**Background**

Equipment racks often run out of C13 outlets before they run out of current. Technicians need a C14 to dual C13 splitter adapter: a small cordless block that plugs into one C13 feed and supplies two loads. It hangs on its feed for years, indoors and dry, and an upstream 10 A breaker protects it.

**Goals**

- Pass 10 A at 250 V AC in total. Either outlet may take all of it.
- Stay at or below 70 °C at the pins in 40 °C air.
- Earth connects first and parts last.
- Each outlet releases a plug by hand at 10 to 50 N.
- Each outlet survives 100 N from a hand pulling it or leaning on its tip.
- Factory cost aim: 1.80 US dollars.

**Constraints**

- Volume: 100,000 a year.
- Size: at most 80 mm long, 62 mm wide and 28 mm high. Mass: at most 75 g.
- Inlet, IEC 60320 C14: recess 24.0–24.5 × 16.0–16.5 mm, 16.0–17.2 mm deep. Pins 4 × 2 mm, line to neutral 14 mm, earth 4 mm higher. Earth pin 15.0–15.5 mm long, the others 11.5–13.0 mm.
- Outlets, IEC 60320 C13: nose 22.5–23.0 × 15.3–15.8 mm, 18–19 mm long. Slots 5.0–5.5 × 2.5–2.8 mm at the same pole positions.
- Both outlets take cord plugs up to 30 mm wide and 22 mm high at once.
- Between poles, and from live metal to any touchable surface: 3 mm through air and 4 mm along surfaces. Inside the body, 2 mm through solid insulation. Test voltage 2,000 V.
- No finger may reach live metal in an unused outlet.
- The maker moulds power cords and plugs. Bench labour is its bottleneck, and its dies cannot hold a punch or web narrower than the strip is thick.

# The design

### What the feed and the hand ask for

Either outlet may take the whole 10 A, so every branch needs the full conductor section. With 40 °C air and a 70 °C limit, the pins may rise 30 K.

The hard mechanical case is a hand leaning on the tip of an outlet with 100 N. It loads the joint between outlet and body, and then the joint between body and inlet, which has a longer lever. A straight pull is milder.

### Two outlets, one crossing

The inlet and both outlets have the same pole order, so line and neutral must cross once on the way. That crossing, the plug sizes and the envelope settle the layout.

| Choice | Option | At the brief's limits | Result |
|---|---|---|---|
| Outlets | One above the other | 22 mm pitch + 15.8 mm nose = 37.8 mm high, limit 28 | Rejected |
| | Side by side at 32 mm | 2 mm between two 30 mm plugs; 55.8 mm wide | Chosen |
| Conductors | Six insulated wires | 600,000 wires a year to cut, lay and join at both ends | Rejected on labour and cost |
| | Three flat forked bars | Nine spot welds, no wire handling | Chosen |
| Enclosure | Two hollow shells | 2.8 mm of air between neutral and earth bars, limit 3 | Rejected |
| | Solid moulding | The same 2.8 mm is solid, limit 2 | Chosen |
| Moulding | One soft shot | The outlet anchors bear 8.6 MPa, which would creep | Rejected |
| | Rigid core, soft skin | The core takes the load, the skin gives grip | Chosen |

The arms of the bars run steeply sideways. They cover up to 16.5 mm across in 11.4 mm of length. At 30° to the axis they would need 28.6 mm, and the product would grow from 68.5 to 85.7 mm, over the 80 mm limit.

The mass limit shapes the outside. A straight 55.8 × 25 mm block over the 26 mm between inlet and flange holds 36 cm³. A waisted flare holds about 18 cm³ and saves 18 × 1.35 = 24 g. With the estimate at about 63 g, the straight block would be near 87 g.

### Three levels without a bend

The pins stand 4 mm high, and their edges give three natural levels. The line bar lies under the line pin, the neutral bar on top of the neutral pin and the earth bar on top of the earth pin. All three stay flat. Line and neutral pass with 4.0 mm between them, neutral and earth with 2.8 mm. The neutral bar is the line bar turned over, so one die makes both.

Each bar is 2.6 × 1.2 mm, or 3.12 mm², and carries 10 / 3.12 = 3.2 A/mm². The longest path is about 37 mm: 0.0172 × 0.037 / 3.12 = 0.20 mΩ, or 0.02 W at 10 A. Most of the heat will come from the contacts.

### Gripping a pin by the bronze alone

Each contact is a short channel with two leaves, 1.2 mm apart at the throat. A 2 mm pin pushes each leaf out by 0.4 mm. I estimate 7.5 N a leaf at about 400 MPa, which spring-hard phosphor bronze can hold and ordinary half-hard brass cannot. Three contacts press with 3 × 2 × 7.5 = 45 N. Friction of 0.27 to 0.45 then gives 12 to 20 N to withdraw a plug.

The pole pitch limits the channel's width. At 4.9 mm it would need a 5.4 mm pocket, which leaves only 7 − 5.4 = 1.6 mm of plastic between neighbouring contacts, limit 2. The channel is therefore 4.5 mm wide in a 5.0 mm pocket, which leaves 7 − 5.0 = 2.0 mm. This costs no force, because the leaves' length and throat do not depend on it. Their flared lips are kept to 1.1 mm, so that they clear the pocket's wall by about 0.1 mm with a pin in.

The leaves touch the pin about 6.8 mm behind the outlet's face. The shortest pin is 11.5 mm, of which about 2 mm is tip, so it passes the throat by 2.7 mm at full thickness. The live tips stay 5.3 mm behind the face, behind slots 2.6 mm wide.

All six contacts sit equally deep, and the inlet's earth pin is 3 mm longer than the others. On a standard plug it is at least 2 mm longer. Earth therefore makes first and breaks last at both ends.

### Keeping melt out of the springs

The core is injected straight behind the contacts, and melt in a pocket would lock the leaves. A solid cap, 3.5 mm thick, closes the rear of each nose. It is 0.02 mm a side tight on three bar fingers and in its socket. The contacts start 1.6 mm ahead of it. The shortest surface path, from a neutral finger round the partition to the earth contact, is then 0.7 + 2.0 + 1.6 = 4.3 mm.

### Anchoring what a hand pulls on

Each nose is buried 6 mm and has two ears, 14 mm wide and 1.2 mm high. A sideways push bears on the ends of both ears and needs a test. A 100 N push up or down at the tip gives 100 × 24.5 / 17 = 144 N on one ear. That is 144 / (14 × 1.2) = 8.6 MPa in bearing. The core ahead of the ear is about 2.65 mm thick and sees 144 / (14 × 2.65) = 3.9 MPa in shear.

The inlet shroud has a rear boss with two lips, 11 mm wide and 1 mm high. They have to fit inside the waist, so they are smaller, and the lever is longer. If the lips alone took the bending, one would see 100 × 47.5 / 11 = 432 N, or 39 MPa. The three pins run through this joint and share the load, but by how much needs a test. Rigid PVC yields at about 50 MPa cold and at far less near 70 °C, so before release the lips must grow, and the waist with them, until they hold the full bending hot. How far depends on the yield of the chosen PVC at 70 °C, which has to be measured first; the core ahead of the lips, now 2 mm thick, has to be sized with them. That takes some of the 12 g left under the mass limit.

### Materials and tooling

At 100,000 a year every piece earns hard tooling. PVC is injected below the melting point of PBT, so the shroud, noses and caps survive both overmouldings. PBT also keeps its shape beside a 70 °C pin, where rigid PVC is near softening. The core's PVC touches the pin tails too, so its grip there needs a hot test. No blanked part has a web narrower than its strip, but the punch for a pin's notch narrows from 2.4 mm at the mouth to 1.4 mm at the floor, in 2 mm strip. The notch must grow to 3 mm at its mouth before release, which makes its floor 2 mm wide.

| Piece (count) | Material | Process and what it asks |
|---|---|---|
| Power pin (2), earth pin (1) | Brass C260, nickel plated | Blanked from 2 mm strip, tips ground, tumbled; notches key the plastic |
| Power bar (2), earth bar (1) | Copper, tinned | Blanked from 1.2 mm strip; flat, corners rounded 0.6 mm |
| Contact (6) | Phosphor bronze, tinned | Progressive die, 0.7 mm strip; inside bend radius 1.4 mm |
| Shroud (1) | PBT-GF30 V0 | Moulded round the pins; 0.5° draft, slides for the lips |
| Nose (2) | PBT-GF30 V0 | Moulded; pockets cored from the rear, slots from the front |
| Cap (2) | PBT-GF30 V0 | Moulded; no undercuts, funnels for the fingers |
| Core (1) | Rigid flame-retardant PVC | Insert moulded; parted at mid height, mould pins pinch the bars |
| Body (1) | Soft flame-retardant PVC | Insert moulded; 2° draft on the grained sides |

Nothing is bought in finished; strip, plating metal and moulding compound are the only purchases.

### From loose metal to a sealed block

1. Mould the shroud round the three pins.
2. Lay the bars on the pin tails and spot-weld three laps.
3. Press a cap over each set of three fingers.
4. Hold six contacts on gauge pins and weld each to its finger.
5. Check continuity and polarity while the joints are still visible.
6. Push each nose over its contacts and on to its cap.
7. Mould the core, then the body.
8. Test every unit for earth continuity, polarity and 2,000 V.

### Verdicts against the brief

| Target | Verdict |
|---|---|
| 10 A, either outlet | Section provided: bars 3.2 A/mm², contacts 10 / (2 × 2.8 × 0.7) = 2.6 A/mm²; temperature to be tested |
| 70 °C at the pins | To be tested; total loss estimated at 0.4 W |
| Earth first and last | Met: by 3 mm at the inlet, and by at least 2 mm at the outlets, where the mating pins set it |
| Release at 10 to 50 N | To be tested, new and after ageing at 70 °C, since the springs relax over the years; estimate 12 to 20 N when new |
| 100 N on an outlet | Missed: the shroud's lips are the weak spot and would not hold it alone when hot; they must grow and then be tested, sideways too |
| Size | Met: 68.5 × 55.8 × 25 mm |
| Mass 75 g | Estimate 63 g, to be weighed |
| C14 inlet | Met: recess 24.4 × 16.4 mm at the mouth, 24.1 × 16.1 mm at the floor, 16.5 mm deep; pins 12.2 and 15.2 mm |
| C13 outlets | Met: 22.9 × 15.7 mm at the flange, 22.6 × 15.4 mm at the tip, 18.5 mm long; slots 5.2 × 2.6 mm |
| Two 30 × 22 mm plugs | Met, 2 mm apart |
| Insulation distances | Met between poles, 4.3 mm through air and along surfaces, from the live tips to the outlet's face, 5.3 mm, between bars, 2.8 mm solid, and from the mouths of the outer pockets to the body's side, 2.2 mm solid. Not shown, with no margin for moulding tolerance: 2.0 mm between neighbouring pockets |
| 2,000 V | To be tested on every unit |
| No finger contact | Met: 2.6 mm slots, live tips 5.3 mm deep |
| Cost 1.80 dollars | Not costed, nor is the bench time for nine welds and the loading of inserts; both must be worked out before release. Served by bars in place of wires, one power bar for two poles, one contact for six places and no fasteners |

Some points stay open. Outside the body, the nose wall is only about 1.2 mm at the lower corner of the neutral pocket, and the partitions between contacts have no margin over their 2 mm, because the standard outline and pole pitch leave no more room round a contact this wide, which needs its spring travel. The buyer must say whether the 2 mm applies to that nose wall too. The pockets' tolerance may only run narrower, and the lips' clearance in them must then be worked out again. The model still has the smaller lips and waist, which must grow before release. The 4.3 mm surface path has only 0.3 mm to spare, so the caps' seat must be gauged. I accept some trade-offs. There is no fuse, and an unused outlet stays live. Once moulded, the block cannot be repaired.

design.py (build123d, millimetres) builds the pieces and their assembly, and ends with product, the parts list, where each made piece names the folder of its shop programs. Its other words: bodies: what moves as one, the first standing still; joins: how the copies of a body hold; order: each copy with the way it comes from, and how far; stands: false if it is held, hung or bolted down; mounted: what a wall, door or bench holds; yearly: how many are made in a year; spec: the ratings, loads, sizes and flows of such a product; tools: tool points with their payload.

FILE: design.py
"""Rigid mains splitter, one C14 to two C13, 10 A 250 V. Y runs from the mouth of the shroud to the noses; earth is up."""

from functools import cache
from math import atan2, cos, radians, sin, tan

from build123d import *


DRAFT = 0.5  # smooth faces
GRAIN_DRAFT = 2  # the body's sides; their fine grain is etched in the mould and not drawn

# Poles of IEC 60320 C13 and C14, as (x, z)
POLE_X, POLE_Z = 7, 2
LINE, NEUTRAL, EARTH = (-POLE_X, -POLE_Z), (POLE_X, -POLE_Z), (0, POLE_Z)

# Shroud; keyed outlines are (width, height, chamfer, lower radius, upper radius)
SHROUD = (28.6, 20.6, 5.5, 3, 1)
SHROUD_L, RIM_R, MOUTH_CHAMFER = 19, 0.8, 0.3
RECESS, RECESS_L = (24.4, 16.4, 4.8, 2, 0.5), 16.5  # IEC 60320 C14
BOSS, BOSS_L = (18, 10, 3, 1, 1), 3.5  # carries the pins
BOSS_END = SHROUD_L + BOSS_L
BOSS_HOLE_D, BOSS_HOLE_AT = 2.4, (4.2, 2.5)  # coring
BOSS_SLOT, BOSS_SLOT_Z = (8, 2.4), -2.6  # coring
HOOK_W, HOOK_H, HOOK_T = 11, 1, 1.5  # two lips on the boss anchor it in the core

# Pins, IEC 60320 C14
PIN_T, PIN_W = 2, 4
POWER_PIN_L, EARTH_PIN_L = 12.2, 15.2
TIP_L, TIP_T, TIP_W = 2, 1, 2.6
PIN_TAIL = 12  # behind the floor of the recess
NOTCH_Y, NOTCH_L, NOTCH_H = 3, 2.4, 0.5  # keys the pin in the boss

# Body of soft PVC; sections are (y, width, height, upper radius, lower radius)
FLARE = [
    (SHROUD_L, 23, 17.6, 5.5, 3.5),
    (23, 23.6, 16.8, 5.5, 3),
    (27, 26.2, 16.6, 5.5, 2.5),
    (31, 31.2, 17.2, 5.5, 2),
    (35, 38, 18.6, 5.5, 2),
    (39, 46, 21, 5.5, 2),
    (41.5, 51.4, 23, 5.5, 2),
    (43, 54.4, 24.3, 5.5, 2),
    (44, 55.5, 24.9, 5.5, 2),
    (45, 55.8, 25, 5.5, 2),
]
FLANGE_Y = 50
AXIS_Z = FLARE[-1][2] / 2
RIB_LENGTHS = (10.5, 12.5, 15, 17.5, 20, 22.5, 25.5, 29, 32.5, 35.5)
RIB_Y, RIB_PITCH, RIB_W, RIB_H, RIB_R = 24.3, 2, 1.1, 0.5, 0.4

# Noses; y = 0 at the flange
NOSE, NOSE_L = (23, 15.8, 5.3, 4, 2), 18.5  # IEC 60320 C13; the outline is that of the buried end
NOSE_X, NOSE_R = 16, 0.6
SLOT, LEAD_IN, FRONT_WALL = (2.6, 5.2), 0.5, 3  # IEC 60320 C13
SPIGOT_W, SPIGOT_L = 21, 6  # the buried end
EAR_W, EAR_H, EAR_T = 14, 1.2, 2  # two ears anchor it in the core
SOCKET = (19.4, 13.4, 3.6, 1, 1)  # takes the cap; its skirt makes the creepage to the outside over 8
POCKET, POCKET_Z, POCKET_R = (5, 7.5), 0.3, 0.4  # leaves 2 of plastic to the next pocket; its walls guide the contact and stop a leaf that is pushed too far
CORING, CORING_Z = (5.6, 2.2), -5
CORING_D, CORING_AT = 2.2, (5.8, 4.6)

# Caps: solid plugs that keep the melt out of the pockets and space the bars
CAP_T, CAP_CHAMFER = 3.5, 0.3
CAP_TIGHT = 0.02  # a side, in the socket and on the fingers
FUNNEL_L, FUNNEL_ANGLE = 1, 30  # leads a finger into its slot

# Contacts; y = 0 at the flange and the web lies below the pin's axis
STRIP_T, BEND_R = 0.7, 1.4
CHANNEL_W, WEB_Z = 4.5, -PIN_W / 2  # outside of the walls and of the web, whose narrow crown is the projection for its weld
WALL_X, FLOOR_Z = (CHANNEL_W - STRIP_T) / 2, WEB_Z + STRIP_T / 2  # their middles
CHANNEL_FROM, CHANNEL_TO = -0.9, 2.5  # the rear leaves 4 of creepage round a partition to the next finger; the front stays short of the longest earth pin
WALL_TOP = 3.8
LEAF_W, LEAF_ROOT, LEAF_L, LEAF_ANGLE = 3, 2, 7.6, 7.7  # the live tips stay over 5 behind the face of an unused nose
ROOT_R, SLANT_TO = 1.5, 10.1  # a leaf leaves the wall in a wide radius, and slants down to the pin's axis
LIP_L, LIP_ANGLE = 1.1, 30  # the flared tip of a leaf; it clears the pocket with a pin in

# Bus bars on three levels; each is welded to the edge of a pin, and its fingers pass the caps and carry two contacts
BAR_T, BAR_W, BAR_R = 1.2, 2.6, 0.6
FORK_Y, KNEE_Y = 32, 43.4
BAR_Z = PIN_W / 2  # from a pole's axis to its bar
FINGER_X = 0.5  # from a contact's axis to the middle of its finger
BAR_FROM, BAR_TO = BOSS_END + 2, FLANGE_Y + CHANNEL_TO  # the welds stand clear of the plastic
POWER_FORK = (-POLE_X, -NOSE_X - POLE_X + FINGER_X, NOSE_X - POLE_X + FINGER_X)  # x of the stem and of both fingers
EARTH_FORK = (0, -NOSE_X - FINGER_X, NOSE_X - FINGER_X)

# Core, a premould of rigid PVC round the shroud's boss, the bars and the ears of the noses; sections as for the body
CORE = [
    (SHROUD_L, 20.6, 14.4, 4.2, 2),
    (23.5, 20.6, 14.4, 4.2, 2),
    (28, 21, 12.8, 3.5, 1.5),
    (34, 29, 13.4, 3.5, 1.5),
    (39, 42, 15.6, 3.5, 1.5),
    (42.5, 50.6, 20.6, 4, 1.5),
    (43.5, 52.4, 21.2, 4, 1.5),
    (48.8, 52.4, 21.2, 4, 1.5),
]
CORE_HOLES = ((0, 26, 3, -1), (-4.4, 30.2, 2.4, 1), (0, 43, 5, -1), (0, 43, 5, 1))  # coring down to the parting: x, y, diameter and side
SUPPORT_D, SUPPORT_Y = 2, 40  # pins of the mould pinch each bar on both arms; the body fills all these holes
POWER_PINCH_Y, EARTH_PINCH_Y = 34.3, FORK_Y  # and a third time near the fork
CORE_DRAFT = 1

# Places; the neutral bar and contacts are the line's turned over
FLIP = Rot(0, 180, 0)
*POWER_PINS, EARTH_PIN = [Pos(x, RECESS_L, z) * Rot(0, 90, 0) for x, z in (LINE, NEUTRAL, EARTH)]
POLES = [Pos(LINE[0], 0, LINE[1]), Pos(NEUTRAL[0], 0, NEUTRAL[1]) * FLIP, Pos(EARTH[0], 0, EARTH[1]) * FLIP]
NOSES = [Pos(x, FLANGE_Y, 0) for x in (-NOSE_X, NOSE_X)]
POWER_BARS = [Pos(0, 0, -POLE_Z) * turn * Pos(0, 0, -BAR_Z - BAR_T) for turn in (Rot(0, 0, 0), FLIP)]
EARTH_BAR = Pos(0, 0, POLE_Z + BAR_Z)


def backward(y):
    """The plane across the product at y that looks to -Y."""
    return Plane.XZ.offset(-y)


def forward(y):
    """The plane across the product at y that looks to +Y; its x is reversed."""
    return Plane((0, y, 0), x_dir=(-1, 0, 0), z_dir=(0, 1, 0))


def both_sides(point):
    return point, (-point[0], point[1])


def keyed(w, h, key, lower_r, upper_r):
    """The coupler's outline, with two chamfered corners."""
    with BuildSketch() as outline:
        Polygon((-w / 2, -h / 2), (w / 2, -h / 2), (w / 2, h / 2 - key), (w / 2 - key, h / 2), (key - w / 2, h / 2), (-w / 2, h / 2 - key), align=None)
        fillet(outline.vertices().filter_by(lambda v: v.Y > 0), upper_r)
        fillet(outline.vertices().group_by(Axis.Y)[0], lower_r)
    return outline.sketch


def section(y, w, h, upper_r, lower_r):
    """A section of body or core, drafted both ways from the parting at mid height."""
    x = w / 2 - h / 2 * tan(radians(GRAIN_DRAFT))
    with BuildSketch(backward(y)) as outline:
        Polygon((w / 2, 0), (x, h / 2), (-x, h / 2), (-w / 2, 0), (-x, -h / 2), (x, -h / 2), align=None)
        fillet(outline.vertices().group_by(Axis.Y)[-1], upper_r)
        fillet(outline.vertices().group_by(Axis.Y)[0], lower_r)
    return outline.sketch


def strip(*points):
    """The section of contact strip that is bent along these points."""
    with BuildSketch() as bent:
        with BuildLine():
            FilletPolyline(*points, radius=BEND_R + STRIP_T / 2)
        trace(line_width=STRIP_T)
    return bent.sketch


def pin_corners(length):
    """A pin's outline; y = 0 at the floor of the recess."""
    edge, near, far = PIN_W / 2, NOTCH_Y - NOTCH_L / 2, NOTCH_Y + NOTCH_L / 2
    notch = [(edge, near), (edge - NOTCH_H, near + NOTCH_H), (edge - NOTCH_H, far - NOTCH_H), (edge, far)]
    side = [(TIP_W / 2, -length), (edge, TIP_L - length), *notch, (edge, PIN_TAIL)]
    return side + [(-x, y) for x, y in reversed(side)]


@cache
def make_pin(length):
    with BuildPart() as pin:
        with BuildSketch():
            Polygon(*pin_corners(length), align=None)
        extrude(amount=PIN_T / 2, both=True)
        with BuildSketch(Plane.YZ):  # bevels on the broad faces of the tip
            Polygon((-length, TIP_T / 2), (TIP_L - length, PIN_T / 2), (-length, PIN_T / 2), align=None)
            mirror(about=Plane.XZ)
        extrude(amount=PIN_W / 2, both=True, mode=Mode.SUBTRACT)
    return pin.part


def make_power_pin():
    return make_pin(POWER_PIN_L)


def make_earth_pin():
    return make_pin(EARTH_PIN_L)


def pins():
    return [place * make_power_pin() for place in POWER_PINS] + [EARTH_PIN * make_earth_pin()]


def boss_coring():
    """Three hollows in the back of the shroud's boss; the core keys into them."""
    with BuildPart() as coring:
        with BuildSketch(backward(BOSS_END)):
            with Locations(*both_sides(BOSS_HOLE_AT)):
                Circle(BOSS_HOLE_D / 2)
            with Locations((0, BOSS_SLOT_Z)):
                SlotOverall(*BOSS_SLOT)
        extrude(amount=BOSS_L, taper=CORE_DRAFT)
    return coring.part


@cache
def shroud_form():
    """The outside of the shroud."""
    with BuildPart() as form:
        with BuildSketch(forward(0)):
            add(keyed(*SHROUD))
        extrude(amount=SHROUD_L, taper=DRAFT)
        fillet(form.edges().group_by(Axis.Y)[0], RIM_R)
        with BuildSketch(forward(SHROUD_L)):
            add(keyed(*BOSS))
        extrude(amount=BOSS_L)
        with BuildSketch(backward(BOSS_END)):
            RectangleRounded(HOOK_W, BOSS[1] + 2 * HOOK_H, POCKET_R)
        extrude(amount=HOOK_T)
    return form.part


@cache
def make_shroud():
    with BuildPart() as shroud:
        add(shroud_form())
        with BuildSketch(forward(0)):
            add(keyed(*RECESS))
        extrude(amount=RECESS_L, taper=DRAFT, mode=Mode.SUBTRACT)
        chamfer(shroud.faces().sort_by(Axis.Y)[0].inner_wires()[0].edges(), MOUTH_CHAMFER)
        add([boss_coring(), *pins()], mode=Mode.SUBTRACT)
    return shroud.part


@cache
def nose_form():
    """The outside of a nose."""
    rear = forward(-SPIGOT_L)
    with BuildPart() as form:
        with BuildSketch(rear):
            add(keyed(*NOSE))
        extrude(amount=SPIGOT_L + NOSE_L, taper=DRAFT)
        fillet(form.edges().group_by(Axis.Y)[-1], NOSE_R)
        with BuildSketch(rear), Locations(*both_sides((SPIGOT_W, 0))):  # flats, so that the body closes round the buried end
            Rectangle(SPIGOT_W, NOSE[1])
        extrude(amount=SPIGOT_L, taper=DRAFT, mode=Mode.SUBTRACT)
        with BuildSketch(rear):
            RectangleRounded(EAR_W, NOSE[1] + 2 * EAR_H, POCKET_R)
        extrude(amount=EAR_T)
    return form.part


@cache
def make_nose():
    rear, depth = forward(-SPIGOT_L), SPIGOT_L + NOSE_L - FRONT_WALL
    with BuildPart() as pocket:
        with BuildSketch(rear), Locations((0, POCKET_Z)):
            RectangleRounded(*POCKET, POCKET_R)
        extrude(amount=depth, taper=DRAFT)
        with BuildSketch(backward(NOSE_L)):  # slot and lead-in
            Rectangle(*SLOT)
        extrude(amount=FRONT_WALL)
        with BuildSketch(forward(NOSE_L - LEAD_IN)):
            Rectangle(*SLOT)
        extrude(amount=LEAD_IN, taper=-45)
    with BuildPart() as nose:
        add(nose_form())
        add([pole * pocket.part for pole in POLES], mode=Mode.SUBTRACT)
        with BuildSketch(rear):
            add(keyed(*SOCKET))
        extrude(amount=CAP_T, taper=DRAFT, mode=Mode.SUBTRACT)
        with BuildSketch(rear):  # coring
            with Locations(*both_sides(CORING_AT)):
                Circle(CORING_D / 2)
            with Locations((0, CORING_Z)):
                RectangleRounded(*CORING, 2 * POCKET_R)
        extrude(amount=depth, taper=DRAFT, mode=Mode.SUBTRACT)
    return nose.part


def leaf_edge(z):
    """The long edge of a leaf, as (y, z), that leaves the wall at this height."""
    drop = WALL_TOP - LEAF_W / 2
    return [(CHANNEL_TO, z), (CHANNEL_TO + LEAF_ROOT, z), (SLANT_TO, z - drop), (NOSE_L, z - drop)]


@cache
def make_contact():
    root = Vector(WALL_X, CHANNEL_TO + LEAF_ROOT)
    throat = root + Vector(0, LEAF_L).rotate(Axis.Z, LEAF_ANGLE)
    tip = throat + Vector(0, LIP_L).rotate(Axis.Z, -LIP_ANGLE)
    with BuildPart() as contact:
        with BuildSketch(backward(CHANNEL_TO + ROOT_R)):  # channel
            add(strip((-WALL_X, WALL_TOP), (-WALL_X, FLOOR_Z), (WALL_X, FLOOR_Z), (WALL_X, WALL_TOP)))
        extrude(amount=CHANNEL_TO + ROOT_R - CHANNEL_FROM)
        with BuildSketch():  # two leaves 1.2 apart; each presses on a pin with about 7.5 N
            add(strip((WALL_X, CHANNEL_TO + ROOT_R), root, throat, tip))
            mirror(about=Plane.YZ)
        extrude(amount=WALL_TOP, both=True)
        with BuildSketch(Plane.YZ) as side:
            lower, upper = leaf_edge(WALL_TOP - LEAF_W), leaf_edge(WALL_TOP)
            Polygon((CHANNEL_FROM, WEB_Z), (CHANNEL_TO, WEB_Z), *lower, *upper[:0:-1], (CHANNEL_FROM, WALL_TOP), align=None)
            fillet(side.vertices().filter_by(lambda v: CHANNEL_FROM < v.X < NOSE_L and v.Y > WEB_Z), ROOT_R)
        extrude(amount=CHANNEL_W, both=True, mode=Mode.INTERSECT)
    return contact.part


def finger_slot():
    """The slot for the finger of a bar, on the back of a cap, about the axis of its pole."""
    with BuildSketch(backward(-SPIGOT_L)) as slot, Locations((FINGER_X, -BAR_Z - BAR_T / 2)):
        Rectangle(BAR_W - 2 * CAP_TIGHT, BAR_T - 2 * CAP_TIGHT)
    return slot.sketch


@cache
def funnels():
    """The mouths of a cap's three slots; the core fills them."""
    with BuildPart() as funnel:
        extrude(Pos(0, FUNNEL_L, 0) * finger_slot(), FUNNEL_L, taper=-FUNNEL_ANGLE)
    return [pole * funnel.part for pole in POLES]


@cache
def make_cap():
    with BuildPart() as cap:
        with BuildSketch(forward(-SPIGOT_L)):
            add(keyed(*SOCKET))
            offset(amount=CAP_TIGHT)
        extrude(amount=CAP_T, taper=DRAFT)
        chamfer(cap.edges().group_by(Axis.Y)[-1], CAP_CHAMFER)
        for pole in POLES:
            extrude(pole * finger_slot(), -CAP_T, mode=Mode.SUBTRACT)
        add(funnels(), mode=Mode.SUBTRACT)
    return cap.part


def fork_corners(stem, left, right):
    """The outline of a bar that forks from a pin at x = stem to two contacts."""
    half = BAR_W / 2
    a, b = atan2(stem - left, KNEE_Y - FORK_Y), atan2(right - stem, KNEE_Y - FORK_Y)
    mitre_a, mitre_b, crotch = half * tan(a / 2), half * tan(b / 2), half / sin((a + b) / 2)
    return [
        (stem - half, BAR_FROM), (stem + half, BAR_FROM), (stem + half, FORK_Y - mitre_b),
        (right + half, KNEE_Y - mitre_b), (right + half, BAR_TO), (right - half, BAR_TO), (right - half, KNEE_Y + mitre_b),
        (stem + crotch * sin((b - a) / 2), FORK_Y + crotch * cos((b - a) / 2)),
        (left + half, KNEE_Y + mitre_a), (left + half, BAR_TO), (left - half, BAR_TO), (left - half, KNEE_Y - mitre_a),
        (stem - half, FORK_Y - mitre_a),
    ]


@cache
def make_bar(fork):
    with BuildPart() as bar:
        with BuildSketch() as outline:
            Polygon(*fork_corners(*fork), align=None)
            fillet(outline.vertices(), BAR_R)
        extrude(amount=BAR_T)
    return bar.part


def make_power_bar():
    return make_bar(POWER_FORK)


def make_earth_bar():
    return make_bar(EARTH_FORK)


def conductors():
    bars = [place * make_power_bar() for place in POWER_BARS] + [EARTH_BAR * make_earth_bar()]
    return pins() + bars + [nose * pole * make_contact() for nose in NOSES for pole in POLES]


def supports(stem, left, right, pinch_y):
    """The three pairs of mould pins that hold a bar."""
    spots = [(stem + (x - stem) * (y - FORK_Y) / (KNEE_Y - FORK_Y), y) for x, y in ((left, pinch_y), (left, SUPPORT_Y), (right, SUPPORT_Y))]
    with BuildPart() as pairs:
        with BuildSketch(Plane.XY.offset(BAR_T)), Locations(spots):
            Circle(SUPPORT_D / 2)
        extrude(amount=2 * AXIS_Z, taper=-DRAFT)
        mirror(about=Plane.XY.offset(BAR_T / 2))
    return pairs.part


@cache
def core_form():
    """The outside of the core."""
    with BuildPart() as form:
        loft([section(*row) for row in CORE], ruled=True)
        with BuildSketch():  # draft on the front face
            Rectangle(FLARE[-1][1], 2 * CORE[-1][0])
        extrude(amount=AXIS_Z, both=True, taper=CORE_DRAFT, mode=Mode.INTERSECT)
        for x, y, d, side in CORE_HOLES:
            with BuildSketch(), Locations((x, y)):
                Circle(d / 2)
            extrude(amount=side * AXIS_Z, taper=-DRAFT, mode=Mode.SUBTRACT)
        add([place * supports(*POWER_FORK, POWER_PINCH_Y) for place in POWER_BARS], mode=Mode.SUBTRACT)
        add(EARTH_BAR * supports(*EARTH_FORK, EARTH_PINCH_Y), mode=Mode.SUBTRACT)
        add([shroud_form(), *[place * nose_form() for place in NOSES]], mode=Mode.SUBTRACT)
    return form.part


@cache
def make_core():
    with BuildPart() as core:
        add([core_form(), boss_coring(), *[place * funnel for place in NOSES for funnel in funnels()]])
        add(conductors(), mode=Mode.SUBTRACT)
    return core.part


def grip_ribs(flare):
    """Ten ribs that stand on the top of the flare."""
    with BuildPart() as ribs:
        for i, length in enumerate(RIB_LENGTHS):
            y = RIB_Y + i * RIB_PITCH
            skin = max(point.Z for point, _ in flare.find_intersection_points(Axis((0, y, 0), (0, 0, 1))))
            with BuildSketch(Plane.XY.offset(skin - RIB_W)), Locations((0, y)):
                SlotOverall(length, RIB_W)
            extrude(amount=RIB_W + RIB_H, taper=GRAIN_DRAFT)
            fillet(ribs.edges(Select.LAST).group_by(Axis.Z)[-1], RIB_R)
        mirror(about=Plane.XY)  # the same on the underside
    return ribs.part


@cache
def body_form():
    """The outside of the body."""
    with BuildPart() as form:
        loft([section(*row) for row in FLARE])
        extrude(section(*FLARE[-1]), amount=FLANGE_Y - FLARE[-1][0], dir=(0, 1, 0))
        add(grip_ribs(form.part))
    return form.part


def buried():
    """The outer forms of all that the body is moulded over."""
    return [shroud_form(), core_form(), *[place * nose_form() for place in NOSES]]


@cache
def make_body():
    with BuildPart() as body:
        add(body_form())
        for form in buried():
            add(form, mode=Mode.SUBTRACT)
    return body.part


if __name__ == "__main__":
    lift = Pos(0, 0, AXIS_Z)
    assembly = Compound(children=[
        lift * make_body(),  # Body-1
        lift * make_core(),  # Core-1
        lift * make_shroud(),  # Shroud-1
        *[lift * place * make_power_pin() for place in POWER_PINS],  # Power pin
        lift * EARTH_PIN * make_earth_pin(),  # Earth pin-1
        *[lift * place * make_power_bar() for place in POWER_BARS],  # Power bar
        lift * EARTH_BAR * make_earth_bar(),  # Earth bar-1
        *[lift * place * make_nose() for place in NOSES],  # Nose
        *[lift * place * make_cap() for place in NOSES],  # Cap
        *[lift * place * pole * make_contact() for place in NOSES for pole in POLES],  # Contact
    ])

VOLTS, AMPS = 250, 10
PINS, BARS = ["Power pin-1", "Power pin-2", "Earth pin-1"], ["Power bar-1", "Power bar-2", "Earth bar-1"]  # line, neutral, earth
CONTACTS = [f"Contact-{n}" for n in range(1, 7)]

product = {
    "name": "C14 to dual C13 splitter adapter",
    "yearly": 100000,

    "pieces": {
        "Body": {"folder": "body", "material": "PVC", "finish": "#2e2b2b plastic"},  # a plasticised, flame-retardant grade
        "Core": {"folder": "core", "material": "PVC", "finish": "#d8d4c8 plastic"},  # a rigid, flame-retardant grade
        "Shroud": {"folder": "shroud", "material": "PBT-GF30 V0", "finish": "#2b292a plastic"},
        "Nose": {"folder": "nose", "material": "PBT-GF30 V0", "finish": "#2b292a plastic"},
        "Cap": {"folder": "cap", "material": "PBT-GF30 V0", "finish": "#2b292a plastic"},
        "Power pin": {"folder": "power_pin", "material": "brass C260", "finish": "nickel"},
        "Earth pin": {"folder": "earth_pin", "material": "brass C260", "finish": "nickel"},
        "Contact": {"folder": "contact", "material": "phosphor bronze", "finish": "tin"},
        "Power bar": {"folder": "power_bar", "material": "copper", "finish": "tin"},
        "Earth bar": {"folder": "earth_bar", "material": "copper", "finish": "tin"},
    },
    "bodies": {"frame": ["Body-1"]},

    "joins": [
        *[["Shroud-1", pin, "overmould"] for pin in PINS],
        *[[bar, pin, "weld"] for bar, pin in zip(BARS, PINS)],  # resistance spot welds through the plating: one short pulse between molybdenum electrodes
        *[[bar, contact, "weld"] for bar, contact in zip(2 * BARS, CONTACTS)],  # the same, in the same jig, which holds each contact on a gauge pin
        *[[f"Cap-{n}", mate, "press"] for n in (1, 2) for mate in (*BARS, f"Nose-{n}")],  # the melt of the core then presses each cap on its seat
        *[["Core-1", insert, "overmould"] for insert in ("Shroud-1", "Nose-1", "Nose-2", "Cap-1", "Cap-2", *PINS, *BARS)],
        *[["Body-1", insert, "overmould"] for insert in ("Core-1", "Shroud-1", "Nose-1", "Nose-2", "Earth pin-1", *BARS)],
    ],
    "order": [
        {"put": PINS},
        {"put": ["Shroud-1"], "from": [0, -1, 0], "travel": 30},  # injected round the pins: it has no way in
        {"put": ["Power bar-1"], "from": [0, 0, -1], "travel": 15},
        {"put": ["Power bar-2"], "from": [0, 0, 1], "travel": 15},
        {"put": ["Earth bar-1"], "from": [0, 0, 1], "travel": 15},
        {"put": ["Cap-1", "Cap-2"], "from": [0, 1, 0], "travel": 15},
        *[{"put": CONTACTS[pole::3], "from": [0, 0, side], "travel": 15} for pole, side in enumerate((1, -1, -1))],
        {"put": ["Nose-1", "Nose-2"], "from": [0, 1, 0], "travel": 25},
        {"put": ["Core-1"], "from": [0, -1, 0], "travel": 50},  # injected round the welded bars: it has no way in
        {"put": ["Body-1"], "from": [0, -1, 0], "travel": 55},  # injected round the core: it has no way in
    ],
    "stands": False,  # it hangs on the outlet that it is plugged into
    "mounted": ["Shroud-1"],  # held by the C13 that feeds it, on a cord or in a strip, and not by a wall
    "spec": {
        "volts": VOLTS,
        "watts": VOLTS * AMPS,  # passed through, under the feed's breaker; it has no fuse and loses about 0.4 W itself
        "mates": [["Shroud-1", "C14"], ["Nose-1", "C13"], ["Nose-2", "C13"]],
        "swap": {"pull": [0, 1, 0], "grip": "Body-1", "tools": False},  # no latch: the contacts of the feed hold it by friction
        "amps": {copy: AMPS for copy in PINS + BARS + CONTACTS},  # either outlet may take the whole rating
        "live": {copy: VOLTS for copy in BARS[:2] + CONTACTS[:2] + CONTACTS[3:5]},  # the power pins are live too, but only inside a mated C13
        "loads": [{"on": "Nose-1", "newtons": 100, "way": way} for way in ([0, 1, 0], [0, 0, -1], [1, 0, 0])],  # a hand pulls or leans on it
    },
}
